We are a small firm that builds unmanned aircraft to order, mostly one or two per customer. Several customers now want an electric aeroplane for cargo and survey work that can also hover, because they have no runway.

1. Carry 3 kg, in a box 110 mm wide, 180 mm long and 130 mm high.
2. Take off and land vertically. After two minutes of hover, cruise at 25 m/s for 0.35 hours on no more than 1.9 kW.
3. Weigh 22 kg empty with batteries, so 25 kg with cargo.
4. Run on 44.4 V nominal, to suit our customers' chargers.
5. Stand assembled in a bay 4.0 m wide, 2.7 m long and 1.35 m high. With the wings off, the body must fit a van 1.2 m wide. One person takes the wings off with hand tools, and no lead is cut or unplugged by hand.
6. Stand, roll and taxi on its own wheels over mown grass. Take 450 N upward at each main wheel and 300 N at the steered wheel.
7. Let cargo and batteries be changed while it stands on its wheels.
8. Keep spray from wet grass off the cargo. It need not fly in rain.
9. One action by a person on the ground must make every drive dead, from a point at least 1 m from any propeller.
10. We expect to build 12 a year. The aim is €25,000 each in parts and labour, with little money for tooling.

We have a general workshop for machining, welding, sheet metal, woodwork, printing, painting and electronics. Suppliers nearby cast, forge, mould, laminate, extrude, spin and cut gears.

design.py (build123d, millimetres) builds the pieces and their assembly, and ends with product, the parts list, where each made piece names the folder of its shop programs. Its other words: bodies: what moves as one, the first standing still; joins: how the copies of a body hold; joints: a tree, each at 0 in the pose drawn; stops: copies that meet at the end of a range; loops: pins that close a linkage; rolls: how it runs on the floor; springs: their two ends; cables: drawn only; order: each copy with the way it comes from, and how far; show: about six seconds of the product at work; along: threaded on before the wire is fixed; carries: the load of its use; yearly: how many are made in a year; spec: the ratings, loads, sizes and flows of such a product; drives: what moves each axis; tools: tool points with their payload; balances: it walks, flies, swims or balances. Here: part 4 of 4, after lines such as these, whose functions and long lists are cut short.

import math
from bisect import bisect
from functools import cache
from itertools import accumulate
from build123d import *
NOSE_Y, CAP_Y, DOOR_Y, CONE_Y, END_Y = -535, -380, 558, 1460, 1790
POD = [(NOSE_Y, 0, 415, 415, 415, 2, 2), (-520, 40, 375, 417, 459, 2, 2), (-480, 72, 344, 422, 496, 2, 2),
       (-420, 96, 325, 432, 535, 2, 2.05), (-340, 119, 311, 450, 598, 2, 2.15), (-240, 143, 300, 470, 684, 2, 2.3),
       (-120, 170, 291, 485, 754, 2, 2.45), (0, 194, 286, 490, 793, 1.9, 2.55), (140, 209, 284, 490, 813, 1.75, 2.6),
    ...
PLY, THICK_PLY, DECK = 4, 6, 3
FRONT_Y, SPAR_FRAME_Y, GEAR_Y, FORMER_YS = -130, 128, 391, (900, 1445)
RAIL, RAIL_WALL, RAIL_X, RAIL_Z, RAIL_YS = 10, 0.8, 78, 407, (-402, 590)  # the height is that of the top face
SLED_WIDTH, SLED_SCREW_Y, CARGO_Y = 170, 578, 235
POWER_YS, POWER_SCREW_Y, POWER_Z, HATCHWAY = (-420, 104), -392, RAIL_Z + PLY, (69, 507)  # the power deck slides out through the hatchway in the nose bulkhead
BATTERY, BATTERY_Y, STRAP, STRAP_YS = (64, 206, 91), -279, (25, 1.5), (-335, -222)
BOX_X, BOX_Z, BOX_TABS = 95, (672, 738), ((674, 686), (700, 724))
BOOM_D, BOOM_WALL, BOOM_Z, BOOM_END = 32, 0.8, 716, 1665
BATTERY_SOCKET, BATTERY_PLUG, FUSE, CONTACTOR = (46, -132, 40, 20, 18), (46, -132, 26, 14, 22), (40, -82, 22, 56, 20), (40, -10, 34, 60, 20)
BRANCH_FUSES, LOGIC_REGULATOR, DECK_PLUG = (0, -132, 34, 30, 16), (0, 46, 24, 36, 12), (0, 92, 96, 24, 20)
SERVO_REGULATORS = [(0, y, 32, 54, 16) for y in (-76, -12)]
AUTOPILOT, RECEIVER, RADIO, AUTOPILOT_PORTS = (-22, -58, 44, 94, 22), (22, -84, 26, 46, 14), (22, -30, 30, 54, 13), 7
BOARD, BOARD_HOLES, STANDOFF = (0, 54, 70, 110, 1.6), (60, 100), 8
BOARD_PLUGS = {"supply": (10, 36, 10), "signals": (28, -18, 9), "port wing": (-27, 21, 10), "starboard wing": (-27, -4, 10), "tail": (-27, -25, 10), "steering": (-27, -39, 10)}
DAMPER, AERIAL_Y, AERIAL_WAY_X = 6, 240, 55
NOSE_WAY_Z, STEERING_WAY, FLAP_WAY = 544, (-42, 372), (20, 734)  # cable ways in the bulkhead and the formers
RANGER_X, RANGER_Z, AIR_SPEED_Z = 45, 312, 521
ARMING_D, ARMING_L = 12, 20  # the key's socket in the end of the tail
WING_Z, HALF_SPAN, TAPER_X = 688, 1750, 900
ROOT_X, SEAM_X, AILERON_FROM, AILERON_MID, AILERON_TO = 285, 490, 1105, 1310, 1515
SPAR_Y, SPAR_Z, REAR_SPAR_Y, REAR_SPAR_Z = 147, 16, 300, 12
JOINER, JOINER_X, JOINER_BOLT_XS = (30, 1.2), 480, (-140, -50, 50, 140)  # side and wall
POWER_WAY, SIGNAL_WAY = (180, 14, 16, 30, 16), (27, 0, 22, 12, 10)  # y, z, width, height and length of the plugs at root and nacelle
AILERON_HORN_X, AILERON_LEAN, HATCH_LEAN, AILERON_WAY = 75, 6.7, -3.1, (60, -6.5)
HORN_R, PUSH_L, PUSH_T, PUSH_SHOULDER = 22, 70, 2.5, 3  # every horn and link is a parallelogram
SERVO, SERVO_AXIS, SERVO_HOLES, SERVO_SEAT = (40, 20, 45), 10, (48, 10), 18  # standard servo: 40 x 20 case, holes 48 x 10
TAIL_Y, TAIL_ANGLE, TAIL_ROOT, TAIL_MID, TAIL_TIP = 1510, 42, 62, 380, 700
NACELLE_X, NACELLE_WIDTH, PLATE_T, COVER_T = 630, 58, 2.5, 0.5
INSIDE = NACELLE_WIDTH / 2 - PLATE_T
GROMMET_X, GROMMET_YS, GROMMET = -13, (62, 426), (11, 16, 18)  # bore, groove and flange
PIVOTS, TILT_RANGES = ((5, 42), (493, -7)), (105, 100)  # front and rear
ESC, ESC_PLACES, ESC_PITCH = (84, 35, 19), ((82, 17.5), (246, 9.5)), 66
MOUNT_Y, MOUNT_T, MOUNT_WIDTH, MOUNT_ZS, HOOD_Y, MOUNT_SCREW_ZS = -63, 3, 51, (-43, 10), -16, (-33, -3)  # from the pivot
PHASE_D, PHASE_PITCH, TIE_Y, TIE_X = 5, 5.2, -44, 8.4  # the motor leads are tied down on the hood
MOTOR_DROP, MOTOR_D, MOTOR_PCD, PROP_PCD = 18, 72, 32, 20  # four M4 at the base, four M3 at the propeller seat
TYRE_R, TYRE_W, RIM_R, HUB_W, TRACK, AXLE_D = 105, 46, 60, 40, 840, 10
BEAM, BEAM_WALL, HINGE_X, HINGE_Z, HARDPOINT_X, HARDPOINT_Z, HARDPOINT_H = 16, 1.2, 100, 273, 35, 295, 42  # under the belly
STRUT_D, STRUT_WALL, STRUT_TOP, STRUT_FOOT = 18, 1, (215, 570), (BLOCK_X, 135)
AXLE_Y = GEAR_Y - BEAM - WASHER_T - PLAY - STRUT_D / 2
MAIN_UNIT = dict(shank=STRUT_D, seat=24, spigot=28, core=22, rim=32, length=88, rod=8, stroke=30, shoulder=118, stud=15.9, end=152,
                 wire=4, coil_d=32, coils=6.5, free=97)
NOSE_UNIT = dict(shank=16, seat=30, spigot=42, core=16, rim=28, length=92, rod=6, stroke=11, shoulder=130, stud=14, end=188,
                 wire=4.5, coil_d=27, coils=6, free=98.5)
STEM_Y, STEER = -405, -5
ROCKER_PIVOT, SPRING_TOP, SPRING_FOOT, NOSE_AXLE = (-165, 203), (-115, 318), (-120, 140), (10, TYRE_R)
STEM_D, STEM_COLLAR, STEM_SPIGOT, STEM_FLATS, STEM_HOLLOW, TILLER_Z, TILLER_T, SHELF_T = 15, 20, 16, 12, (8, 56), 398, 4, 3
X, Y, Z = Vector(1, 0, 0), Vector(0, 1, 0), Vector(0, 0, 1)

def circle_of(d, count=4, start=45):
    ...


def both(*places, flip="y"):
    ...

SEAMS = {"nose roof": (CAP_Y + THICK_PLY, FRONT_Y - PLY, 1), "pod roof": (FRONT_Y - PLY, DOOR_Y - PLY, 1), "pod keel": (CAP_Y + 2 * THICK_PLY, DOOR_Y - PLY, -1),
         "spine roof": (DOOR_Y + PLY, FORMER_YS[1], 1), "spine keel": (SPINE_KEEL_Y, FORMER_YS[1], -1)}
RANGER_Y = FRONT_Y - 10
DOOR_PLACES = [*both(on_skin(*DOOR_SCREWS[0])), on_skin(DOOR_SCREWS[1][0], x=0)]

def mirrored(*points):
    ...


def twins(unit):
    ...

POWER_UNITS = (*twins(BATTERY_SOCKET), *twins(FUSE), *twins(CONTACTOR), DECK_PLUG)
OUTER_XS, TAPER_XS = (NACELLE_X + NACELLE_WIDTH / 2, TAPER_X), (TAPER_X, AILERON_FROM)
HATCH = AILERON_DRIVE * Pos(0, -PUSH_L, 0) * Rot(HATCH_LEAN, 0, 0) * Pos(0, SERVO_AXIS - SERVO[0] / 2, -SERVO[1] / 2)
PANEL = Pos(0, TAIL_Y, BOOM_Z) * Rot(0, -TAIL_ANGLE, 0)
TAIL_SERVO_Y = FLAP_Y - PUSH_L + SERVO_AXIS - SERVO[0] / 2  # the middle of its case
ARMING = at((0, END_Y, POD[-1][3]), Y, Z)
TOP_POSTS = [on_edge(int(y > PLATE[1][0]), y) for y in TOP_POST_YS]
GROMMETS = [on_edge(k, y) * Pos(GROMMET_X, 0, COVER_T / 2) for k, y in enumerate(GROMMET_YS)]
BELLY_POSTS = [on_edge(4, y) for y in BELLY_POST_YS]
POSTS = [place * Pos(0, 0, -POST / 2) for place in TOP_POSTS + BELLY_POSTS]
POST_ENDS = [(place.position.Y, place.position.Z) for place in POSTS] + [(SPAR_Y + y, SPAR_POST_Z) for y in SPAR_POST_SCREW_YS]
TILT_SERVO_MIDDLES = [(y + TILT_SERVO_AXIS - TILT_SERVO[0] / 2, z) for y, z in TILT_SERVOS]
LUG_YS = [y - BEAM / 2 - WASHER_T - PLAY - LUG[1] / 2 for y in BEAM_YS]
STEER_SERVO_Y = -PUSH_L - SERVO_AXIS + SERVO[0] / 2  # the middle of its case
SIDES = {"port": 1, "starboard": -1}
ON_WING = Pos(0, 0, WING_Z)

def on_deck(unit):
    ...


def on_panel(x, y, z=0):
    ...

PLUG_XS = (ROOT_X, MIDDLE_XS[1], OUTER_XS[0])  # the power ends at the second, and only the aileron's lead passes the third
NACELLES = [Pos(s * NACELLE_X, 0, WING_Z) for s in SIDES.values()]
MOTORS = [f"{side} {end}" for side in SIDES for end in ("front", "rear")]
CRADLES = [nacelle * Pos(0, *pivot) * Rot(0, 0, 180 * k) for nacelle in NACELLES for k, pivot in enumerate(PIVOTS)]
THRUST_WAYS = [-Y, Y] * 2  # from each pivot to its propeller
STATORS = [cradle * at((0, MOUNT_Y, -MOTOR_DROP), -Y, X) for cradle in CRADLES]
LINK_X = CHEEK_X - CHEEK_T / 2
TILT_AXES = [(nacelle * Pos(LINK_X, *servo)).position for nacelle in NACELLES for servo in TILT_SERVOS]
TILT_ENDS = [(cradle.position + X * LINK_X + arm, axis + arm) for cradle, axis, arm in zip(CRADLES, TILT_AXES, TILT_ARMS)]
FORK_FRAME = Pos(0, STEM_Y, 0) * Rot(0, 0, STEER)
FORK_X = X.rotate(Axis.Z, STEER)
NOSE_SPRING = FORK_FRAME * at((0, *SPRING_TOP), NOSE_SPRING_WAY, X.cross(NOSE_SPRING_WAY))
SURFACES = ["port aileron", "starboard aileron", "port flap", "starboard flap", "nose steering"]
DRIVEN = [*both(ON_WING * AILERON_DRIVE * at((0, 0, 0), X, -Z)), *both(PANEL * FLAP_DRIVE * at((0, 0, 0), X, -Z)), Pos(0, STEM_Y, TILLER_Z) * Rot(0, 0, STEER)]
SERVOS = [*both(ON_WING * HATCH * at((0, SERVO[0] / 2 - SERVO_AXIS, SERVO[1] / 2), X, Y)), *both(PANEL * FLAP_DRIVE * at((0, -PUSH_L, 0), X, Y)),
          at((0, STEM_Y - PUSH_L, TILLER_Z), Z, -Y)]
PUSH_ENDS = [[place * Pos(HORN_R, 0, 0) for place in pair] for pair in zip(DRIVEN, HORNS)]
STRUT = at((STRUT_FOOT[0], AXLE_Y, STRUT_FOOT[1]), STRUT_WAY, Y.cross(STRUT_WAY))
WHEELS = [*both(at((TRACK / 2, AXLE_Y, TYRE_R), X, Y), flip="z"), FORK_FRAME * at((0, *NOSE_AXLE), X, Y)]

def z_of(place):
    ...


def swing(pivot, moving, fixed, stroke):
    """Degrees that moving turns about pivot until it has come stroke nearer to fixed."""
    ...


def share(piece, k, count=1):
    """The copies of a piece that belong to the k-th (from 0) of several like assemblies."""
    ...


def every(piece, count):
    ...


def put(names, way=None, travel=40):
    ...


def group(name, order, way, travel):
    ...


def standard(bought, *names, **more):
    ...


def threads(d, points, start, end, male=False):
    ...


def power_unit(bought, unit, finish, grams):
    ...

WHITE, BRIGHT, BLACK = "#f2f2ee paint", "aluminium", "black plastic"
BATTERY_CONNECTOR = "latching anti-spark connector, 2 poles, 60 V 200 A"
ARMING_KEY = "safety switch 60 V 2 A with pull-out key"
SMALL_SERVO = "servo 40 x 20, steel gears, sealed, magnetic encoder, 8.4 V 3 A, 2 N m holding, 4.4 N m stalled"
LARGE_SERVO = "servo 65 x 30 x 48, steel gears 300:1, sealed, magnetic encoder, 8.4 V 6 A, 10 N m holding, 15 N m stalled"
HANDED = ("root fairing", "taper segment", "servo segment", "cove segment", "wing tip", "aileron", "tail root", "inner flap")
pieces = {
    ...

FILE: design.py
    **standard("carbon propeller 600 x 305, 7500 rpm, clockwise", "Clockwise propeller", finish="#17181c plastic", grams=75),
    **standard("carbon propeller 600 x 305, 7500 rpm, anticlockwise", "Anticlockwise propeller", finish="#17181c plastic", grams=75),
    **standard("brushless motor controller 60 V 130 A with current limit, 2000 uF and bullet sockets", "Motor controller", finish="black paint", grams=120, threads=threads(3, mirrored((ESC_PITCH / 2, 0)), 0, 8.5)),
    "Servo case": {"bought": SMALL_SERVO, "finish": BLACK, "grams": 66},
    "Servo output": {"bought": SMALL_SERVO, "material": "aluminium 6061-T6", "finish": BRIGHT, "grams": 6, "threads": threads(3, [(HORN_R, 0)], 0, -4)},
    "Tilt servo case": {"bought": LARGE_SERVO, "finish": BLACK, "grams": 160},
    "Tilt servo output": {"bought": LARGE_SERVO, "material": "stainless steel 304", "grams": 5, "threads": threads(3, [(0, 0)], -3, -11)},
    "Tilt horn": {"bought": "splined horn, arm 22", "material": "aluminium 6061-T6", "finish": BRIGHT, "grams": 6, "threads": threads(5, [(HORN_R, 0)], 0, -5)},
    **standard("lithium polymer battery 12S 44.4 V 11 Ah 25 C with protection board and thermistor", "Battery", finish="#27406b plastic", grams=2550),
    **standard("blind-mate socket, 2 poles, 60 V 200 A, floating by 1.5", "Power socket", finish="yellow plastic", grams=14),
    **standard("blind-mate plug, 2 poles, 60 V 200 A", "Power plug", finish="yellow plastic", grams=14),
    **standard("blind-mate socket, 12 poles, 8 A, floating by 1.5", "Signal socket", finish=BLACK, grams=5),
    **standard("blind-mate plug, 12 poles, 8 A", "Signal plug", finish=BLACK, grams=5),
    **standard("cable grommet 11 x 16", "Grommet", material="rubber EPDM", finish="black rubber"),
    **standard("cable tie 2.5 x 100", "Cable tie", material="PA6", finish=BLACK, flexible=True),
    **standard("hook-and-loop strap 25", "Battery strap", material="fabric", finish="black fabric", grams=12),
    "Battery socket": power_unit(BATTERY_CONNECTOR, BATTERY_SOCKET, "yellow plastic", 25),
    "Battery plug": {"bought": BATTERY_CONNECTOR, "finish": "yellow plastic", "grams": 14},
    "Main fuse": power_unit("MIDI fuse 70 V 200 A in its covered holder", FUSE, BLACK, 30),
    "Contactor": power_unit("solid-state contactor 60 V 200 A with precharge, overload trip and current sensor", CONTACTOR, BLACK, 65),
    "Deck plug": power_unit("drawer plug 60 V, 4 poles 200 A, 2 poles 60 A, 12 poles 5 A", DECK_PLUG, BLACK, 38),
    "Deck socket": power_unit("floating drawer socket 60 V, 4 poles 200 A, 2 poles 60 A, 12 poles 5 A", DECK_PLUG, BLACK, 42),
    "Arming socket": {"bought": ARMING_KEY, "finish": BLACK, "grams": 6},
    "Arming plug": {"bought": ARMING_KEY, "finish": "red plastic", "grams": 3},
    **standard("holder with four blade fuses 58 V, two of 10 A and two of 2 A", "Branch fuses", finish=BLACK, grams=22),
    **standard("step-down regulator 60 V to 8.4 V, 20 A, 30 A peak, with enable input and output diode", "Servo regulator", finish="blue paint", grams=50),
    **standard("step-down regulator 60 V to 5.2 V 5 A with two inputs", "Avionics regulator", finish="blue paint", grams=24),
    **standard("autopilot 5 V 3 W with gyroscopes, accelerometers and barometer", "Autopilot", finish="orange plastic", grams=75),
    **standard("self-adhesive foam damper pad 12 x 6", "Damper", material="foam", finish="grey rubber"),
    **standard("control receiver 2.4 GHz 5 V 0.5 W", "Control receiver", finish=BLACK, grams=17),
    **standard("telemetry radio 868 MHz 5 V 4 W", "Telemetry radio", finish="grey plastic", grams=25),
    **standard("satellite receiver with compass 5 V 1 W", "Satellite receiver", finish=BLACK, grams=50),
    **standard("laser height sensor 5 V 0.4 W", "Height sensor", finish=BLACK, grams=11),
    **standard("air speed sensor 5 V 0.1 W", "Air speed sensor", finish=BLACK, grams=8),
}

bodies, joints, loops, drives, stops, springs, joins = {"airframe": []}, [], [], [], [], [], []


def joint(name, on, moves, copies, point, axis, limits=None, kind="hinge"):
    bodies[moves] = copies
    joints.append({"name": name, "type": kind, "on": on, "moves": moves, "at": point, "axis": axis, **({"range": limits} if limits else {})})


def join(how, first, *others):
    joins.extend([first, other, how] for other in others)


def parallelogram(name, driven, output, link, servo_at, ends, axis):
    """A servo's horn and its link to the body that it drives."""
    joint(f"{name} servo", "airframe", f"{name} horn", output, servo_at, axis)
    joint(f"{name} link pin", f"{name} horn", f"{name} link", link, ends[1], axis)
    loops.append({"between": [f"{name} link", driven], "at": ends[0], "axis": axis})


def spring_unit(name, place, unit, rod_body, guide_body, guide_copies, rod_copy, bumper, guide, spring):
    way = z_of(place)
    joint(name, rod_body, guide_body, guide_copies, place.position, -way, [0, unit["stroke"]], "slide")
    stops.extend([{"joint": name, "at": 0, "between": [rod_copy, guide]}, {"joint": name, "at": unit["stroke"], "between": [bumper, guide]}])
    springs.append({"copy": spring, "from": [rod_body, place.position + way * unit["seat"]], "to": [guide_body, place.position + way * (unit["seat"] + unit["length"])]})


def wing_plug_seats(k):
    """What holds each plug half of a wing, from the root outward. The nacelles are alike, so the starboard one has its servo plate inboard."""
    n, plates = k + 1, [f"Controller plate-{k + 1}", f"Servo plate-{k + 1}"][::1 - 2 * k]
    halves = {half: [[share(f"{way} {half}", k, count)[m] for way, count in (("Power", 2), ("Signal", 3)) if m < count] for m in range(3)] for half in ("socket", "plug")}
    holders = [f"{list(SIDES)[k].capitalize()} root fairing-1", f"Inner wing segment-{n}", f"Middle wing segment-{n}", *plates, f"Outer wing segment-{n}"]
    return dict(zip(holders, (halves[half][m] for m in range(3) for half in ("socket", "plug"))))


def wheel(name, on, k):
    joint(name, on, name, [*share("Tyre", k), *share("Wheel hub", k), *share("Wheel bearing outer ring", k, 2)], WHEELS[k].position, z_of(WHEELS[k]))
    join("press", f"Wheel hub-{k + 1}", *share("Wheel bearing outer ring", k, 2))


PROPELLER_COPIES = ["Clockwise propeller-1", "Anticlockwise propeller-1", "Anticlockwise propeller-2", "Clockwise propeller-2"]
POD_STRIPS, SPINE_STRIPS = ({f"{seam.capitalize()} strip-1": side for seam, (start, _, side) in SEAMS.items() if (start < DOOR_Y) == pod} for pod in (True, False))
BEAM_TUBES = ["Gear beam-1", "Gear beam-2", "Cross tube-1"]
MOTOR_PARTS = [{part: share(f"{name} {part}", k, 1 + ("ring" in part)) for part in ("base", "stator", "bell", "bearing outer ring", "bearing inner ring")}
               for k in (0, 1) for name in ("Front motor", "Motor")]
MOTOR_RATINGS = ({"rated": 4.7, "peak": 5.85, "speed": 42000}, {"rated": 3.4, "peak": 4.3, "speed": 36000})
TILT_LINKS = [f"{end} tilt link-{n}" for n in (1, 2) for end in ("Front", "Rear")]
for k, name in enumerate(MOTORS):
    n, pins, motor = k + 1, share("Tilt link pin", k, 2), MOTOR_PARTS[k]
    joint(f"{name} tilt", "airframe", f"{name} cradle",
          [f"Motor mount-{n}", *motor["base"], *motor["stator"], f"Cable tie-{n}", pins[0], *share("Cradle cheek", k, 2), *share("Tilt bearing outer ring", k, 2),
           *motor["bearing outer ring"], *share("Mount screw", k, 4), *share("Motor screw", k, 4)], CRADLES[k].position, -X, [0, TILT_RANGES[k % 2]])
    parallelogram(f"{name} tilt", f"{name} cradle", [f"Tilt servo output-{n}", f"Tilt horn-{n}", f"Tilt horn screw-{n}", pins[1]], [TILT_LINKS[k]], TILT_AXES[k], TILT_ENDS[k], -X)
    joint(f"{name} propeller", f"{name} cradle", f"{name} rotor",
          [*motor["bell"], PROPELLER_COPIES[k], f"Propeller clamp-{n}", *motor["bearing inner ring"], *share("Propeller screw", k, 4)],
          STATORS[k].position, Y if PROPELLER_COPIES[k].startswith("Clock") else -Y)
    drives += [{"joint": f"{name} tilt", "by": [f"Tilt servo case-{n}", f"Tilt servo output-{n}"], "rated": 10, "peak": 15, "speed": 60},
               {"joint": f"{name} propeller", "by": motor["stator"] + motor["bell"], **MOTOR_RATINGS[k % 2]}]
    join("press", f"Tilt servo output-{n}", f"Tilt horn-{n}")  # a spline, held on by the horn's screw
    join("tie", f"Cable tie-{n}", f"Motor mount-{n}")
    for cheek, outer, inner in zip(*(share(piece, k, 2) for piece in ("Cradle cheek", "Tilt bearing outer ring", "Tilt bearing inner ring"))):
        join("press", cheek, outer)
        join("glue", f"Tilt axle-{n}", inner)  # retaining compound

SURFACE_COPIES = [["Port aileron-1", "Horn insert-1"], ["Starboard aileron-1", "Horn insert-2"],
                  ["Port inner flap-1", "Outer flap-1", "Horn insert-3"], ["Starboard inner flap-1", "Outer flap-2", "Horn insert-4"],
                  [*(f"{piece}-1" for piece in ("Stem", "Stem spacer", "Tiller washer", "Tiller", "Stem washer", "Stem screw", "Crown", "Stem pin", "Top rod", "Pivot rod")),
                   *(name for piece in ("Stem bearing inner ring", "Fork plate", "Top spacer", "Top rod screw", "Pivot washer", "Pivot screw") for name in every(piece, 2)), *every("Fork screw", 4)]]
SURFACE_BODIES = [*SURFACES[:4], "nose fork"]
for k, (name, limits, speed) in enumerate(zip(SURFACES, ([-20, 20], [-20, 20], [-25, 25], [-25, 25], [-30 - STEER, 30 - STEER]), (300, 300, 300, 300, 120))):
    pins, axis = share("Push link pin", k, 2), z_of(DRIVEN[k]) * (-1 if "starboard" in name else 1)
    joint(name, "airframe", SURFACE_BODIES[k], [*SURFACE_COPIES[k], pins[0]], DRIVEN[k].position, axis, limits)
    parallelogram(name, SURFACE_BODIES[k], [f"Servo output-{k + 1}", pins[1]], share("Push link", k), SERVOS[k].position, [end.position for end in PUSH_ENDS[k]], axis)
    drives.append({"joint": name, "by": [f"Servo case-{k + 1}", f"Servo output-{k + 1}"], "rated": 2, "peak": 4.4, "speed": speed})
    if k < 4:
        join("press", SURFACE_COPIES[k][0], f"Horn insert-{k + 1}")

ROCKER_SWING = swing(ROCKER_PIVOT, SPRING_FOOT, SPRING_TOP, NOSE_UNIT["stroke"])
joint("nose suspension", "nose fork", "nose rocker",
      ["Foot rod-1", "Nose axle-1", "Hub spacer-3", *share("Wheel bearing inner ring", 2, 2), *share("Axle washer", 1, 2), *share("Axle screw", 1, 2),
       *(name for piece in ("Rocker link", "Rocker bush", "Foot spacer", "Foot rod screw", "Wheel spacer") for name in every(piece, 2))],
      (FORK_FRAME * Pos(0, *ROCKER_PIVOT)).position, FORK_X, [0, ROCKER_SWING])
joint("nose spring eye", "nose fork", "nose spring rod", ["Nose spring rod-1", "Nose bumper-1", "Nose spring-1"], NOSE_SPRING.position, FORK_X)
spring_unit("nose spring", NOSE_SPRING, NOSE_UNIT, "nose spring rod", "nose damper", ["Nose damper-1", "Nose seat nut-1"], "Nose spring rod-1", "Nose bumper-1", "Nose damper-1", "Nose spring-1")
loops.append({"between": ["nose damper", "nose rocker"], "at": (FORK_FRAME * Pos(0, *SPRING_FOOT)).position, "axis": FORK_X})
stops += [{"joint": "nose suspension", "at": 0, "between": ["Nose spring rod-1", "Nose damper-1"]},
          {"joint": "nose suspension", "at": ROCKER_SWING, "between": ["Nose bumper-1", "Nose damper-1"]}]
wheel("nose wheel", "nose rocker", 2)

ARM_SWING = swing((HINGE_X, HINGE_Z), STRUT_FOOT, STRUT_TOP, MAIN_UNIT["stroke"])
for k, (side, s) in enumerate(SIDES.items()):
    n, Hand, strut = k + 1, side.capitalize(), both(STRUT)[k]
    lugs, ears, tubes = share("Hinge lug", k, 2), share("Strut ear", k, 2), [f"Front arm tube-{n}", f"Rear arm tube-{n}"]
    joint(f"{side} suspension", "airframe", f"{side} arm",
          [*lugs, *ears, *tubes, *share("Hinge bush", k, 2), *share("Wheel bearing inner ring", k, 2), f"Strut sleeve-{2 * n}", f"Strut eye nut-{2 * n}",
           *(f"{piece}-{n}" for piece in ("Arm brace", "Axle block", "Main axle", "Hub spacer", "Axle washer", "Axle screw", "Strut foot bolt"))],
          (s * HINGE_X, LUG_YS[1], HINGE_Z), Y * -s, [0, ARM_SWING])
    joint(f"{side} strut foot", f"{side} arm", f"{side} strut rod", [f"Strut {piece}-{n}" for piece in ("rod", "bumper", "spring")], strut.position, Y)
    spring_unit(f"{side} strut", strut, MAIN_UNIT, f"{side} strut rod", f"{side} strut", [f"Strut {piece}-{n}" for piece in ("damper", "seat nut", "tube", "socket", "bolt", "nut")],
                f"Strut rod-{n}", f"Strut bumper-{n}", f"Strut damper-{n}", f"Strut spring-{n}")
    loops.append({"between": [f"{side} strut", "airframe"], "at": (s * STRUT_TOP[0], AXLE_Y, STRUT_TOP[1]), "axis": Y})
    stops += [{"joint": f"{side} suspension", "at": 0, "between": [f"Strut rod-{n}", f"Strut damper-{n}"]},
              {"joint": f"{side} suspension", "at": ARM_SWING, "between": [f"Strut bumper-{n}", f"Strut damper-{n}"]}]
    wheel(f"{side} wheel", f"{side} arm", k)
    # The V-arm is TIG welded in a jig.
    join("weld", f"Axle block-{n}", *tubes, *ears, f"Main axle-{n}")
    join("weld", f"Arm brace-{n}", *tubes)
    for lug, tube, bush_copy in zip(lugs, tubes, share("Hinge bush", k, 2)):
        join("weld", lug, tube)
        join("press", lug, bush_copy)
    join("glue", f"Strut tube-{n}", f"Strut socket-{n}")
    # Skins, frames and spars are bonded with epoxy.
    join("glue", f"{Hand} pod shell-1", "Nose bulkhead-1", "Nose doubler-1", "Front frame-1", "Spar frame-1", "Gear frame-1", "Door frame-1", *POD_STRIPS)
    join("glue", f"{Hand} spine shell-1", "Spine frame-1", "Boom former-1", "Tail former-1", *SPINE_STRIPS)
    for holder, plugs in wing_plug_seats(k).items():
        join("glue", holder, *plugs)
    join("glue", f"{Hand} root fairing-1", f"{Hand} pod shell-1", "Wing joiner-1")
    join("glue", f"Wing box rib-{n}", "Spar frame-1", "Gear frame-1", "Rear joiner-1", "Aerial shelf-1")
    join("glue", f"Rail-{n}", "Nose bulkhead-1", "Front frame-1", "Spar frame-1", "Gear frame-1", "Door frame-1")
    join("crimp", f"Rail-{n}", *every("Rivet nut", 4)[1 - k::2])
    join("glue", f"Inner wing segment-{n}", f"Inner spar-{n}", f"Rear spar-{n}", f"Middle wing segment-{n}")
    join("glue", f"Middle wing segment-{n}", f"Inner spar-{n}", f"Rear spar-{n}")
    segments = [f"Outer wing segment-{n}", *(f"{Hand} {name}-1" for name in HANDED[1:5])]
    join("glue", f"Outer spar-{n}", *segments[:3], *share("Spar sleeve", k, 2))
    for inner, outer in zip(segments, segments[1:]):
        join("glue", inner, outer)
    join("glue", f"{Hand} tail root-1", f"Tail spar-{n}", f"Tail dowel-{n}", f"Tail tip-{n}")
    join("glue", f"Tail tip-{n}", f"Tail spar-{n}")
    join("glue", f"Tail spar-{n}", f"Spar plug-{n}")
    join("glue", f"{Hand} inner flap-1", f"Outer flap-{n}")
    join("glue", "Door frame-1", f"{Hand} door lug-1")
    join("press", f"{Hand} door lug-1", f"Door insert-{n}")
    join("press", "Stem block-1", f"Stem bearing outer ring-{n}")
    join("press", f"Rocker link-{n}", f"Rocker bush-{n}")
    join("glue", f"Fork plate-{n}", "Pivot rod-1")
    join("tie", f"Battery strap-{n}", "Power deck-1", *every("Battery", 2))
join("glue", "Port pod shell-1", "Starboard pod shell-1")
join("glue", "Port spine shell-1", "Starboard spine shell-1")
join("glue", "Boom tube-1", "Gear frame-1", "Door frame-1", "Boom former-1", "Tail former-1", "Tail cone-1", *every("Boom collar", 2))
join("glue", "Gear frame-1", "Boom collar-1", *every("Frame sleeve", 2), *every("Strut post", 2))
join("glue", "Door frame-1", "Spine frame-1", "Boom collar-2", "Frame gasket-1")
join("glue", "Door sill-1", "Spine frame-1", "Port spine shell-1", "Starboard spine shell-1", "Sill gasket-1")
join("glue", "Nose bulkhead-1", "Nose doubler-1")
join("glue", "Sled-1", *every("Cargo stop", 2))
join("glue", "Keel web-1", "Nose bulkhead-1", "Nose doubler-1", "Front frame-1", "Pod keel strip-1")
join("glue", "Rear joiner-1", *every("Rear joiner nose", 2))
join("glue", "Tail cone-1", "Arming socket-1")
join("glue", "Wing joiner-1", *every("Joiner sleeve", 4), *every("Nut block", 2), *every("Joiner nose", 2))
for k, tube in enumerate(BEAM_TUBES):
    join("glue", tube, *share("Beam sleeve", k, 4))
join("glue", "Boom former-1", "Keel door lug-1")
join("press", "Keel door lug-1", "Door insert-3")
join("press", "Nose bulkhead-1", *every("Nose cap nut", 2))  # their prongs bite into the wood and are left off
join("press", "Door frame-1", *every("Deck nut", 2))
join("press", "Crown-1", "Stem pin-1")  # an m6 pin in a reamed hole, drawn at its nominal size
join("glue", "Crown-1", "Stem-1")
# Light units stand on double-sided tape and peel off again
join("glue", "Power deck-1", "Branch fuses-1", *every("Servo regulator", 2), "Avionics regulator-1")
join("glue", "Avionics deck-1", "Control receiver-1", "Telemetry radio-1", *every("Damper", 4))
join("glue", "Autopilot-1", *every("Damper", 4))
join("glue", "Aerial shelf-1", "Satellite receiver-1")
join("glue", "Front frame-1", "Height sensor-1")
join("glue", "Nose bulkhead-1", "Air speed sensor-1")


def servo_unit(k):
    return [f"Servo case-{k + 1}", f"Servo output-{k + 1}"]


def push_link_order(k):
    way = z_of(DRIVEN[k])
    return [put(share("Push link", k), way, 15), put(share("Push link pin", k, 2), way, 15)]


def wheel_order(k):
    way, rings = z_of(WHEELS[k]), list(zip(share("Wheel bearing inner ring", k, 2), share("Wheel bearing outer ring", k, 2)))
    return [put([f"Wheel hub-{k + 1}", f"Tyre-{k + 1}"]), put(list(rings[0]), way), put(f"Hub spacer-{k + 1}", -way, 60), put(list(rings[1]), -way)]


def beam_order(k):
    """The sleeves go in from both ends, the inner ones first."""
    return [put(BEAM_TUBES[k]), *(put(name, X * s, 90) for name, s in zip(share("Beam sleeve", k, 4), (1, 1, -1, -1)))]


def skeleton_order():
    joiner = [put("Wing joiner-1"), *(put(f"Joiner sleeve-{n}", X * s, JOINER_X) for n, s in ((2, -1), (1, -1), (3, 1), (4, 1))),
              put("Nut block-1", X, 110), put("Nut block-2", -X, 110), put("Joiner nose-1", X), put("Joiner nose-2", -X)]
    steering = [put("Stem block-1"), {"put": ["Stem bearing inner ring-2", "Stem bearing outer ring-2"], "path": [Z * -14, Y * -50]}, put("Stem spacer-1", -Z, 50),
                put(["Stem bearing inner ring-1", "Stem bearing outer ring-1"], -Z), put("Steering shelf-1", -Y), put(every("Shelf screw", 2), Z),
                put(servo_unit(4), Z, 60), put(every("Steering servo screw", 4), Z)]
    bulkhead = [put("Nose bulkhead-1"), put(every("Nose cap nut", 2), Y), put("Nose doubler-1", Y), put("Air speed sensor-1", -Y), *group("stem block", steering, -Y, 40),
                put(every("Stem block washer", 4), Y), put(every("Stem block screw", 4), Y)]
    gear_frame = [put("Gear frame-1"), put(every("Frame sleeve", 2), -Y), *group("cross tube", beam_order(2), -Y, 40), put(share("Hardpoint", 1, 2), -Y),
                  put(["Boom collar-1", *every("Strut post", 2), *share("Hardpoint washer", 1, 4)], Y), put(every("Cross tube bolt", 2), -Y), put(share("Hardpoint screw", 1, 4), Y)]
    door_frame = [put("Door frame-1"), put(["Boom collar-2", *every("Deck nut", 2)], -Y), put(["Spine frame-1", "Port door lug-1", "Starboard door lug-1"], Y),
                  *(put(f"Door insert-{k + 1}", z_of(DOOR_PLACES[k])) for k in (0, 1))]
    return [put("Spar frame-1"), *group("joiner", joiner, Y, 40), put([*every("Joiner washer", 4), *every("Hardpoint", 2), "Deck socket-1"], -Y), put(every("Joiner bolt", 4), -Y, 60),
            put([*every("Joiner nut", 4), *every("Hardpoint washer", 4), *share("Unit screw", len(POWER_UNITS), 2)], Y), put(every("Hardpoint screw", 4), Y),
            put(every("Wing box rib", 2), Y, 60), *group("gear frame", gear_frame, Y, 60), put("Rear joiner-1", X, 600), put("Rear joiner nose-1", X), put("Rear joiner nose-2", -X),
            put(every("Rail", 2), Y, 820), *group("front frame", [put("Front frame-1"), put(["Height sensor-1", "Keel web-1"], -Y)], -Y, 300),
            *group("nose bulkhead", bulkhead, -Y, 50), put(every("Rivet nut", 4), Z), put("Aerial shelf-1", Z, 100), put("Satellite receiver-1", Z, 100),
            *group("door frame", door_frame, Y, 60), put("Boom tube-1", Y, 200),
            *group("boom former", [put("Boom former-1"), put("Keel door lug-1", -Y), put("Door insert-3", z_of(DOOR_PLACES[2]))], Y, 820),
            put("Tail former-1", Y, 240), put("Door sill-1", -Z, 45)]


def skin_order():
    """The seam strips are bonded into the port shells on the bench; the starboard shells close on them."""
    pod, spine = ([put(f"Port {name} shell-1"), *(put(strip, Z * -side, 20) for strip, side in strips.items())] for name, strips in (("pod", POD_STRIPS), ("spine", SPINE_STRIPS)))
    return [*group("port pod side", pod, X, 560), *group("port spine side", spine, X, 560), put("Starboard pod shell-1", -X, 560), put("Starboard spine shell-1", -X, 560)]


def avionics_order():
    """The deck goes on the back of the door frame; with the door off, its two screws and all its sockets face the fitter."""
    deck = [put("Avionics deck-1"), put([*every("Damper", 4), *every("Standoff", 4), "Control receiver-1", "Telemetry radio-1"], Y), put(every("Board screw", 4), -Y),
            put(["Autopilot-1", "Servo board-1"], Y), put(share("Board screw", 1, 4), Y)]
    return [{"group": "avionics", "steps": deck}, {"put": ["@avionics"], "path": [Y * 40, Z * -380]}, put(every("Deck screw", 2), Y)]


def supply_order():
    """The deck is wired on the bench and slides in through the nose, until its plug meets the socket on the spar frame."""
    units = [*(name for piece in ("Main fuse", "Contactor", "Servo regulator") for name in every(piece, 2)), "Branch fuses-1", "Avionics regulator-1", "Deck plug-1"]
    deck = [put("Power deck-1"), put(units, Z), *(put([f"Battery socket-{n}", f"Battery plug-{n}"], Z) for n in (1, 2)), put(every("Unit screw", 2 * len(POWER_UNITS)), -Z),
            put("Battery-1", Z), put("Battery-2", Z), {"put": every("Battery strap", 2), "in_place": "tied"}]
    return [*group("supply", deck, -Y, 640), put(every("Sled screw", 2), Z)]


def nose_leg_order():
    out, down = FORK_X, z_of(NOSE_SPRING)
    unit = [put(["Nose spring rod-1", "Nose bumper-1", "Nose damper-1"]), put("Nose spring-1", down, 170), put("Nose seat nut-1", down, 80)]
    links = [[put(f"Rocker link-{n}"), put(f"Rocker bush-{n}", out * -s)] for n, s in ((1, 1), (2, -1))]
    return [put("Crown-1"), put("Stem-1", Z), put("Stem pin-1", out, 60), put("Fork plate-1", out), put("Top rod-1", -out), put([*every("Fork screw", 2), "Top rod screw-1"], out),
            put("Top spacer-1", -out, 60), *group("nose spring", unit, -out, 70), put("Top spacer-2", -out), put("Fork plate-2", -out), put([*share("Fork screw", 1, 2), "Top rod screw-2"], -out),
            put(["Pivot rod-1", "Foot rod-1"], out, 100), put("Foot spacer-1", out), put("Foot spacer-2", -out), *group("port rocker link", links[0], out, 30),
            put("Nose axle-1", -out, 90), put("Wheel spacer-1", -out, 90), *group("nose wheel", wheel_order(2), -out, 90), put("Wheel spacer-2", -out),
            *group("starboard rocker link", links[1], -out, 30),
            *(step for n, s in ((1, 1), (2, -1)) for step in (put([f"Pivot washer-{n}", f"Axle washer-{n + 2}"], out * s),
                                                              put([f"Pivot screw-{n}", f"Axle screw-{n + 2}", f"Foot rod screw-{n}"], out * s)))]


def main_leg_order(k, side, s):
    n, out, up = k + 1, X * s, z_of(both(STRUT)[k])
    arm = [put(f"Axle block-{n}"), put(f"Main axle-{n}", out), put(share("Strut ear", k, 2), Z), put([f"Front arm tube-{n}", f"Rear arm tube-{n}"], -out),
           put(share("Hinge lug", k, 2), -out), put(f"Arm brace-{n}", Z), put(share("Hinge bush", k, 2), -Y), put(share("Hinge sleeve", k, 2), -Y)]
    cross = Plane(both(STRUT)[k]).x_dir
    strut = [put([f"Strut {piece}-{n}" for piece in ("rod", "bumper", "damper")]), put(f"Strut spring-{n}", up, 140), put(f"Strut seat nut-{n}", up, 50),
             *group(f"{side} strut tube", [put(f"Strut tube-{n}"), put(f"Strut socket-{n}", -up, 45)], up, 50),
             put(f"Strut bolt-{n}", cross), put(f"Strut nut-{n}", -cross), put(share("Strut sleeve", k, 2), -Y)]
    return [put(share("Thrust washer", k, 3), -Y, 15), *group(f"{side} arm", arm, -Z, 60), put(share("Hinge washer", k, 2), -Y, 15), put(share("Hinge bolt", k, 2), -Y, 55), put(share("Hinge nut", k, 2), Y, 20),
            *group(f"{side} strut", strut, out, 220), put([f"Strut top bolt-{n}", f"Strut foot bolt-{n}"], -Y, 50),
            put(share("Strut eye nut", k, 2), Y, 20), *group(f"{side} wheel", wheel_order(k), out, 60), put(f"Axle washer-{n}", out), put(f"Axle screw-{n}", out)]


def cradle_order(k):
    n, way, cheeks = k + 1, THRUST_WAYS[k], share("Cradle cheek", k, 2)
    rings = [list(pair) for pair in zip(share("Tilt bearing inner ring", k, 2), share("Tilt bearing outer ring", k, 2))]
    motor = [name for names in MOTOR_PARTS[k].values() for name in names]
    return [put(f"Motor mount-{n}"), put(cheeks, -way, 70), put(share("Mount screw", k, 4), way), put(motor, way), put(share("Motor screw", k, 4), -way, 100),
            {"put": [f"Cable tie-{n}"], "in_place": "tied"}, put(rings[0], X), put(rings[1], -X), put(f"Tilt axle-{n}", X, 70), put(f"Tilt shim-{2 * n - 1}", X), put(f"Tilt shim-{2 * n}", -X)]


def nacelle_order(k):
    n, motors, screws = k + 1, (2 * k, 2 * k + 1), share("Post screw", k, 2 * len(POST_ENDS))
    controllers = [put(f"Controller plate-{n}"), put(share("Motor controller", k, 2), X), put(share("Controller screw", k, 4), -X)]
    return [put(f"Servo plate-{n}"), put([*share("Post", k, len(POSTS)), f"Tapped spar post-{n}"], -X), put(screws[:len(POST_ENDS)], X),
            *(put([f"Tilt servo case-{m + 1}", f"Tilt servo output-{m + 1}"], X) for m in motors),
            put(share("Nut strip", k, 4), -X, 20), put(share("Tilt servo screw", k, 8), X),
            put(share("Tilt horn", k, 2), -X), put(share("Tilt horn screw", k, 2), -X), put([TILT_LINKS[m] for m in motors], -X, 60),
            *(step for m in motors for step in group(f"{MOTORS[m]} cradle", cradle_order(m), THRUST_WAYS[m], 60)),
            put([f"Tilt axle screw-{2 * m + 1}" for m in motors], X), put(share("Tilt link pin", k, 4), -X, 15),
            *group(f"controllers {n}", controllers, -X, 40), put([*screws[len(POST_ENDS):], *(f"Tilt axle screw-{2 * m + 2}" for m in motors)], -X),
            *(put(wing_plug_seats(k)[f"{plate} plate-{n}"], way) for plate, way in (("Servo", X), ("Controller", -X)))]


def wing_order(k, side, s):
    n, out, Hand, below = k + 1, X * s, side.capitalize(), -z_of(both(ON_WING * HATCH)[k])
    _, inner_plugs, middle_sockets, _, _, outer_plug = wing_plug_seats(k).values()
    hatch = [put(f"Servo hatch-{n}"), put(servo_unit(k), -below), put(share("Servo screw", k, 4), z_of(SERVOS[k]))]
    outer = [put(f"Outer spar-{n}"), *(put(sleeve, -out, 100) for sleeve in share("Spar sleeve", k, 2)[::-1]),
             put(f"Outer wing segment-{n}", out, 900), put(outer_plug, -out), *(put(f"{Hand} {name}-1", out, 700) for name in HANDED[1:5]),
             *group(f"{side} aileron", [put(f"{Hand} aileron-1"), put(f"Horn insert-{n}", z_of(DRIVEN[k]), 10)], Y, 160),
             put(f"Aileron wire-{n}", z_of(DRIVEN[k]), 700), put(f"Wire screw-{n}", z_of(DRIVEN[k])),
             *group(f"{side} servo hatch", hatch, below, 50), put(share("Hatch screw", k, 4), below), *push_link_order(k)]
    return [put(f"Inner wing segment-{n}"), put(inner_plugs, -out), put(f"Middle wing segment-{n}", out), put(middle_sockets, out), put([f"Inner spar-{n}", f"Rear spar-{n}"], out, 340),
            *group(f"{side} nacelle", nacelle_order(k), out, 220), *group(f"{side} outer wing", outer, out, 240),
            put(share("Nacelle bolt", k, 2), -Z, 80), put(f"Top cover-{n}", Z), put(share("Grommet", k, 2), Z), put(f"Belly cover-{n}", -Z),
            *(put(share("Cover screw", len(POSTS) * k + m, 2), z_of(place)) for m, place in enumerate(TOP_POSTS + BELLY_POSTS))]


def tail_order(k, side):
    n, Hand, out = k + 1, side.capitalize(), z_of(DRIVEN[k + 2])
    panel_order = [put(f"{Hand} tail root-1"), put(f"Tail spar-{n}", out, 380), put(f"Spar plug-{n}", -out, 60), put(f"Tail dowel-{n}", -out), put(f"Tail tip-{n}", out, 240),
                   *group(f"{side} flap", [put(f"{Hand} inner flap-1"), put(f"Horn insert-{n + 2}", out, 10), put(f"Outer flap-{n}", out)], Y, 100), put(f"Flap wire-{n}", -out, 660)]
    return [put(servo_unit(k + 2), out), put(share("Servo screw", k + 2, 4), out), *group(f"{side} tail panel", panel_order, out, 70),
            put(f"Tail screw-{n}", -z_of(both(PANEL)[k])), *push_link_order(k + 2)]


order = skeleton_order() + skin_order()
for k, s in enumerate(SIDES.values()):
    fairing, sockets = next(iter(wing_plug_seats(k).items()))
    order += [put(fairing, X * s, 560), put(sockets, X * s)]

order += [put("Tail cone-1", Y, 230), put(["Arming socket-1", "Arming plug-1"], Y),
          put(every("Beam spacer", 4), -Z), *group("front beam", beam_order(0), -Z, 40), *group("rear beam", beam_order(1), -Z, 40),
          put(every("Beam bolt", 4), -Z, 50),
          *group("nose leg", nose_leg_order(), -Z, 130), put("Tiller washer-1", Z), put("Tiller-1", Z), put("Stem washer-1", Z), put("Stem screw-1", Z), *push_link_order(4)]
for k, (side, s) in enumerate(SIDES.items()):
    order += [*main_leg_order(k, side, s), *tail_order(k, side), *group(f"{side} wing", wing_order(k, side, s), X * s, 270), put(f"Wing bolt-{k + 1}", -Z, 60)]
order += [*avionics_order(), put("Sill gasket-1", -Z, 42), put("Frame gasket-1", Y, 60), *group("sled", [put("Sled-1"), put(every("Cargo stop", 2), Z)], Y, 500), put(share("Sled screw", 1, 2), Z),
          *supply_order(), {"put": ["Nose cap-1"], "path": [Y * -70, Z * 20, Y * -130]}, put(every("Nose cap screw", 2), -Y, 100),
          put("Cargo door-1", -Z, 330), *(put(f"Door {name}-{k + 1}", z_of(place)) for k, place in enumerate(DOOR_PLACES) for name in ("washer", "screw"))]
for k, way in enumerate(THRUST_WAYS):
    order += [put(PROPELLER_COPIES[k], way), put(f"Propeller clamp-{k + 1}", way), put(share("Propeller screw", k, 4), way)]


# ================================================================ Cables
# Propulsion rails, one to each wing: a 12S battery, 44.4 V and 50.4 V when full, good for 275 A -> anti-spark plug -> 200 A fuse -> contactor ->
#   deck plug -> a twisted 8 AWG pair -> root plug -> nacelle plug -> 10 AWG to two 130 A controllers -> three 10 AWG phases to each motor.
#   The controllers limit the front motor to 123 A and the rear one to 75 A: 198 A a wing for 30 s, and 78 A in the loaded hover. The contactor
#   charges their capacitors before it closes, and trips after a minute above 130 A, which guards the leads; the fuse clears a short circuit.
# Servo rail: each battery -> 10 A fuse -> its own regulator, 8.4 V 20 A -> diodes -> deck plug -> 10 AWG pair -> servo board. Either regulator alone flies
#   the aircraft; all nine servos stalled draw 39 A of their joint 60 A peak. The board has a fuse for each servo, 7 A for a tilt servo (6 A) and
#   4 A for the others (3 A) -> a 12-core harness to each wing (three servos, and the signals of both controllers), a lead to each flap servo
#   and one to the steering servo.
# Avionics rail: both batteries -> 2 A fuses -> avionics regulator, 5.2 V 5 A -> deck plug -> autopilot, in one lead with the contactors' current
#   and voltage signals -> a 4-core lead each to the satellite receiver, air speed sensor, height sensor, control receiver and telemetry radio.
#   The autopilot's 13 outputs reach the servo board's buffers by one lead. Drawing the power deck out switches everything off.
# Stop: the key in the end of the tail, a metre behind the propellers, closes the loop that enables both contactors and both servo regulators.
#   Pulling it cuts all 13 drives. The pilot's kill switch opens the contactors by radio; they close only on his command, once he has stood clear.
# Each servo holds its own encoder and driver. The controllers sense the rotors' position from the phases and brake electrically.
# Cables end on their units' faces, without their lugs, plugs and clips
RED, DARK, GREY = "#b3182b rubber", "black rubber", "grey rubber"
POLES = ((RED, 1), (DARK, -1))
LOOP_HEIGHTS = (30, 50)  # front and rear, above the cover
SERVO_LEAD_RISES = (18, 0)  # the front tilt servo's lead arches over its link
cables = []


def lead(d, finish, *corners, beyond=()):
    """A cable through corners, which are rounded to a radius of 3.2 diameters; beyond: its further points on a moving body."""
    corners = [Vector(corner) for corner in corners]
    ways = [(b - a).normalized() for a, b in zip(corners, corners[1:])]
    points = [(corners[0], ways[0])]
    for corner, before, after in zip(corners[1:], ways, ways[1:]):
        back = 3.2 * d * math.tan(math.radians(before.get_angle(after)) / 2)
        points += [(corner - before * back, before), (corner + after * back, after)]
    points.append((corners[-1], ways[-1]))
    kept = [points[0], *(b for a, b in zip(points, points[1:]) if (b[0] - a[0]).dot(b[1]) > 0.5)]
    cables.append({"d": d, "finish": finish, "through": [*(["airframe", *point] for point in kept), *beyond]})


def arch(d, finish, a, b, z, *between):
    """From a up to the height z, past the points (x, y) between, and down to b."""
    lead(d, finish, a, *((x, y, z) for x, y in ((a.X, a.Y), *between, (b.X, b.Y))), b)


def top_of(unit, x=0, y=0):
    return on_deck(unit).position + Vector(x, y, unit[4])


def end_of(unit, side, x):
    """A terminal in the front (-1) or rear (1) face of a unit on the power deck."""
    return Vector(x, unit[1] + side * unit[3] / 2, POWER_Z + 9)


def socket_of(unit, x=0, y=0, z=-3):
    return on_panel(unit[0] + x, unit[1] + y, unit[4] + z).position


def board_plug(name, y=0):
    at_x, at_y, high = BOARD_PLUGS[name]
    return socket_of(BOARD, at_x, at_y + y, STANDOFF + high)


def autopilot_port(k):
    return socket_of(AUTOPILOT, 0, (k - (AUTOPILOT_PORTS - 1) / 2) * (AUTOPILOT[3] - 10) / AUTOPILOT_PORTS, DAMPER - 3)


def from_panel(d, finish, socket, *onward):
    """From a socket on the avionics deck in a slack loop over the deck's upper edge, and forward under the boom."""
    lead(d, finish, socket, *((socket.X, y, z) for y, z in ((LOOP_Y, socket.Z), (LOOP_Y, WAY_Z), (DOOR_Y - 30, WAY_Z), (GEAR_Y - 15, WAY_Z - 10))), *onward)


def to_deck_socket(x, z):
    return [(x, SPAR_FRAME_Y + 30, z), (x, SOCKET_Y, z), (x, SOCKET_Y, POWER_Z + DECK_PLUG[4])]


# Power deck
LOOP_Y, WAY_Z, SOCKET_Y = DOOR_Y + 52, 672, SPAR_FRAME_Y - DECK_PLUG[3] / 2
for k, s in enumerate(SIDES.values()):
    socket, plug, fuse, contactor = (twins(unit)[k] for unit in (BATTERY_SOCKET, BATTERY_PLUG, FUSE, CONTACTOR))
    regulator, plus, minus = SERVO_REGULATORS[k], s * FUSE[0], s * (BATTERY[0] - 2.5)
    for finish, pole in POLES:
        top = top_of(plug, -4 * s * pole) + Z * socket[4]
        lead(7, finish, (top.X, BATTERY_Y + BATTERY[1] / 2, top.Z + 30), top + Z * 30, top)
        arch(4, finish, top_of(regulator, 9 * s + 2.2 * pole, 20), top_of(DECK_PLUG, 22 * s + 2.2 * pole), POWER_Z + 50)
    lead(7, RED, end_of(socket, 1, plus), end_of(fuse, -1, plus))
    lead(7, RED, end_of(fuse, 1, plus), end_of(contactor, -1, plus))
    for finish, start, x in ((RED, end_of(contactor, 1, plus), 32 * s), (DARK, end_of(socket, 1, minus), 41 * s)):
        lead(7, finish, start, end_of(contactor, 1, start.X) + Y * 10, end_of(DECK_PLUG, -1, x) - Y * 18, end_of(DECK_PLUG, -1, x))
    lead(3, RED, *((s * x, socket[1], POWER_Z + 9) for x in (BATTERY_SOCKET[0] - BATTERY_SOCKET[2] / 2, BRANCH_FUSES[2] / 2)))
    arch(3, RED, top_of(BRANCH_FUSES, 13 * s, 8), top_of(regulator, 13 * s, -22), POWER_Z + 28)
    arch(3, RED, top_of(BRANCH_FUSES, 2.5 * s, -8), top_of(LOGIC_REGULATOR, 2.5 * s, -10), POWER_Z + 32)
    start, end = end_of(socket, 1, 54.5 * s), top_of(regulator, 8 * s, -12)
    lead(3, DARK, start, start + Y * 12, start + Vector(0, 12, 28), (end.X, end.Y, start.Z + 28), end)
    lead(3, (GREY, DARK)[k], end_of(LOGIC_REGULATOR, 1, 5 * s), end_of(DECK_PLUG, -1, 5 * s))
    arch(3, GREY, top_of(contactor, 0, 20), top_of(DECK_PLUG, plus), POWER_Z + 34)
    arch(2, GREY, top_of(contactor, -8 * s, -20), top_of(regulator, 12 * s, 4), POWER_Z + 30)
lead(3, GREY, *to_deck_socket(0, 654)[::-1], (0, REAR_SPAR_Y + 10, 686), (0, GEAR_Y - 30, BOOM_Z), (0, BOOM_END + 20, BOOM_Z), ARMING.position - Y * ARMING_L)

# Avionics
for finish, pole in POLES:
    from_panel(5, finish, board_plug("supply", 3.6 * pole), *to_deck_socket(22 + 3.6 * pole, 628))
from_panel(5, GREY, autopilot_port(3), *to_deck_socket(-22, 628))
for d, start, end in ((3, autopilot_port(1), socket_of(RECEIVER)), (3, autopilot_port(5), socket_of(RADIO)), (1.5, autopilot_port(6), board_plug("signals"))):
    lead(d, GREY, start, *((p.X, LOOP_Y - 12, p.Z) for p in (start, end)), end)
AERIAL_Z = BOX_Z[1] + DECK + 7
from_panel(3, GREY, autopilot_port(2), (-AERIAL_WAY_X, AERIAL_Y, WAY_Z - 10), (-AERIAL_WAY_X, AERIAL_Y, AERIAL_Z), (-30, AERIAL_Y, AERIAL_Z))
from_panel(3, GREY, autopilot_port(4), (110, 150, 600), (105, -60, 375), (RANGER_X, -100, 350), (RANGER_X, RANGER_Y - 3, 350), (RANGER_X, RANGER_Y - 3, RANGER_Z + 18))
from_panel(3, GREY, autopilot_port(0), (-70, 150, 654), (-45, FRONT_Y - 10, 640), *((0, CAP_Y + y, z) for y, z in ((30, NOSE_WAY_Z), (-7, NOSE_WAY_Z), (-7, AIR_SPEED_Z + 10))))
# The air hose has slack for the nose cap to come off; it is no cable
lead(4, "white rubber", (0, NOSE_Y + 16, POD[0][2]), (0, NOSE_Y + 40, POD[0][2]), (55, -470, 440), (-55, -450, 475), (0, CAP_Y - 42, AIR_SPEED_Z), (0, CAP_Y - 12, AIR_SPEED_Z))

# Steering and tail
STEERING_INLET = Vector(-SERVO[1] / 2, STEM_Y + STEER_SERVO_Y, TILLER_Z - SERVO[2] + 10)
from_panel(3, DARK, board_plug("steering"), (-110, 150, 600), (-105, -60, 375), *((STEERING_WAY[0], y, STEERING_WAY[1]) for y in (FRONT_Y + 20, CAP_Y - 30)),
           STEERING_INLET - X * 28, STEERING_INLET)
for s in SIDES.values():
    start = board_plug("tail", 2 * s)
    way_in = [(PANEL * Pos(x, TAIL_SERVO_Y - y, 0)).position for x, y in ((22, 50), (22, 12), (TAIL_ROOT + SERVO_SEAT - SERVO[2], 12))]
    lead(3, DARK, start, start + Y * 45, (28 * s, 700, 685), *((s * FLAP_WAY[0], y, FLAP_WAY[1]) for y in (FORMER_YS[0] - 40, CONE_Y + 40)), *((s * p.X, p.Y, p.Z) for p in way_in))

# Wings and nacelles
for k, (side, s) in enumerate(SIDES.items()):
    def in_nacelle(*points):
        return [NACELLES[k].position + Vector(point) for point in points]

    def along_wing(way, x, z=0):
        return s * x, way[0], WING_Z + way[1] + z

    power_y, power_z, power_width, power_high, power_l = POWER_WAY
    (front_esc, rear_esc), half, esc_x, signal_l = ESC_PLACES, ESC[0] / 2, ESC[2] / 2 - INSIDE, SIGNAL_WAY[4]
    for finish, pole in POLES:
        y, z, x = SOCKET_Y + 4.5 * pole, 3.7 * pole, esc_x + 2.6 * pole
        lead(7, finish, *((s * out, y, high) for out, high in ((DECK_PLUG[2] / 2, POWER_Z + 10), (140, POWER_Z + 10), (140, 560))), (s * 140, power_y + 4.5 * pole, 640),
             along_wing(POWER_WAY, 150 - 5.5 * pole, z), along_wing(POWER_WAY, ROOT_X - power_l, z))
        lead(7, finish, along_wing(POWER_WAY, ROOT_X + power_l, z), along_wing(POWER_WAY, PLUG_XS[1] - power_l, z))
        branch = [(x, power_y + power_width / 2, 8)] if s > 0 else [(NACELLE_WIDTH / 2 - power_l, power_y - 2.6 * pole, 8), (x, power_y + 2.6 * pole, 8)]
        lead(5, finish, *in_nacelle(*branch, (x, rear_esc[0] - half, 8)))
        lead(5, finish, *in_nacelle(*((2.6 * pole - 19 * s, power_y, z) for z in (power_z + power_high / 2, 48)), (x, front_esc[0] + 26, 48), (x, front_esc[0] + 12, front_esc[1] + ESC[1] / 2)))
    from_panel(7, GREY, board_plug(f"{side} wing"), (s * 100, SPAR_FRAME_Y + 40, 646), (s * 110, SPAR_FRAME_Y - 30, 646), along_wing(SIGNAL_WAY, 150), along_wing(SIGNAL_WAY, ROOT_X - signal_l))
    lead(7, GREY, along_wing(SIGNAL_WAY, ROOT_X + signal_l), along_wing(SIGNAL_WAY, PLUG_XS[1] - signal_l))
    fore, aft = (0, *SIGNAL_WAY[:2]), (0, 192, -15)  # the harness branches here
    lead(7, GREY, along_wing(SIGNAL_WAY, PLUG_XS[1] + signal_l), *in_nacelle(fore))
    lead(3, DARK, *in_nacelle(fore), along_wing(SIGNAL_WAY, PLUG_XS[2] - signal_l))
    lead(5, GREY, *in_nacelle(fore, (0, 80, aft[2]), aft))
    for branch, esc, servo, rise in zip((fore, aft), ESC_PLACES, TILT_SERVO_MIDDLES, SERVO_LEAD_RISES):
        lead(3, GREY, *in_nacelle(branch, (esc_x + 4, esc[0] - half, esc[1] - 12)))
        lead(3, DARK, *in_nacelle(branch, *((x, servo[0] - 28, servo[1] + 10 + z) for x, z in ((8, rise), (LINK_X + 7.5, 0)))))
    inlet = (SERVOS[k] * Pos(SERVO_AXIS - SERVO[0] / 2, 0, -SERVO[2])).position
    under_spar = [(s * (sum(OUTER_XS) / 2 + AILERON_WAY[0]), SPAR_Y + y, WING_Z + AILERON_WAY[1]) for y in (-25, 35)]
    lead(3, DARK, *(along_wing(SIGNAL_WAY, PLUG_XS[2] + x) for x in (signal_l, 60)), *under_spar, inlet - X * s * 60, inlet)
    # The phase leads stand in a loop over each pivot, between grommet and tie. The front loop closes as its motor tilts; the rear one is drawn out.
    for n, (dx, dy) in enumerate(circle_of(5.9, 3, 210), -1):
        x = GROMMET_X + dx
        runs = ([(x, GROMMET_YS[0] + dy, front_esc[1] + ESC[1] / 2)],
                [(esc_x + PHASE_PITCH * n, rear_esc[0] + half, -2), (esc_x + PHASE_PITCH * n, 330, -2), (x, GROMMET_YS[1] + dy, -12)])
        for end, (run, grommet) in enumerate(zip(runs, GROMMETS)):
            m, (_, y, z) = 2 * k + end, grommet.position
            way, rise = THRUST_WAYS[m], LOOP_HEIGHTS[end]
            tie = CRADLES[m].position + Vector(PHASE_PITCH * n, 0, MOUNT_ZS[1] + PHASE_D / 2 + 0.1) - way * TIE_Y
            inlet = STATORS[m].position + Vector(PHASE_PITCH * n, 0, MOTOR_D / 2 - 5) + way * 3
            lead(PHASE_D, DARK, *in_nacelle(*run, (x, y + dy, z + rise - 16), (GROMMET_X + PHASE_PITCH * n, y + way.Y * 22, z + rise)),
                 beyond=[[f"{MOTORS[m]} cradle", point, way] for point in (tie, inlet)])


def flight(turns, tilt, **others):
    return {**{f"{name} propeller": 360 * turns for name in MOTORS}, **{f"{name} tilt": tilt for name in MOTORS}, **others}


def controls(roll, pitch, yaw):
    return dict(zip(SURFACES, (roll, -roll, pitch + yaw, pitch - yaw, 6 * yaw - STEER * bool(yaw))))


product = {
    "name": "Four-propeller tilt-rotor V-tail cargo aircraft",
    "yearly": 12,
    "pieces": pieces,
    "bodies": bodies,
    "joins": joins,
    "joints": joints,
    "loops": loops,
    "stops": stops,
    "springs": springs,
    "drives": drives,
    "tools": [{"on": "Sled-1", "at": [0, CARGO_Y, RAIL_Z + PLY], "payload_kg": 3}],
    "carries": [{"on": ["Sled-1"], "newtons": 30}],
    "cables": cables,
    "order": order,
    "balances": True,
    "rolls": {"along": -Y, "wheels": [[f"{side} wheel", f"Tyre-{n}"] for n, side in enumerate((*SIDES, "nose"), 1)]},
    "show": [{"move": flight(1, 0, roll=200, **controls(20, 20, 5)), "seconds": 0.7, "steady": True},
             {"move": flight(2, 0, roll=400, **controls(-20, -20, -5)), "seconds": 0.8, "steady": True},
             {"move": flight(4, 90, **controls(0, 0, 0)), "seconds": 1.4, "steady": True},
             {"move": flight(8, 90), "seconds": 1.2, "steady": True},
             {"move": flight(13, 0), "seconds": 1.6, "steady": True},
             {"move": flight(16, 0, **controls(12, -10, 0)), "seconds": 0.9, "steady": True}],
    # With cables and cargo this one weighs 29 kg. In that hover a third of the front rotors' thrust and a tenth of the rear ones' is lost on the wing:
    # the front rotors give 124 N each of the 197 N that they can, at 3.7 N m, and the rear ones 66 N of 145 N.
    "spec": {"grams": 22000, "size": [2 * HALF_SPAN, None, None], "volts": 44.4, "watts": 1900, "run_hours": 0.35,
             "loads": [{"on": "Motor mount-1", "newtons": 197, "way": -Y, "at": STATORS[0].position}, {"joint": "port rear tilt", "newton_metres": 10},
                       *({"on": f"Tyre-{k + 1}", "newtons": load, "way": Z, "at": WHEELS[k].position - Z * TYRE_R} for k, load in ((0, 450), (2, 300)))]},
}
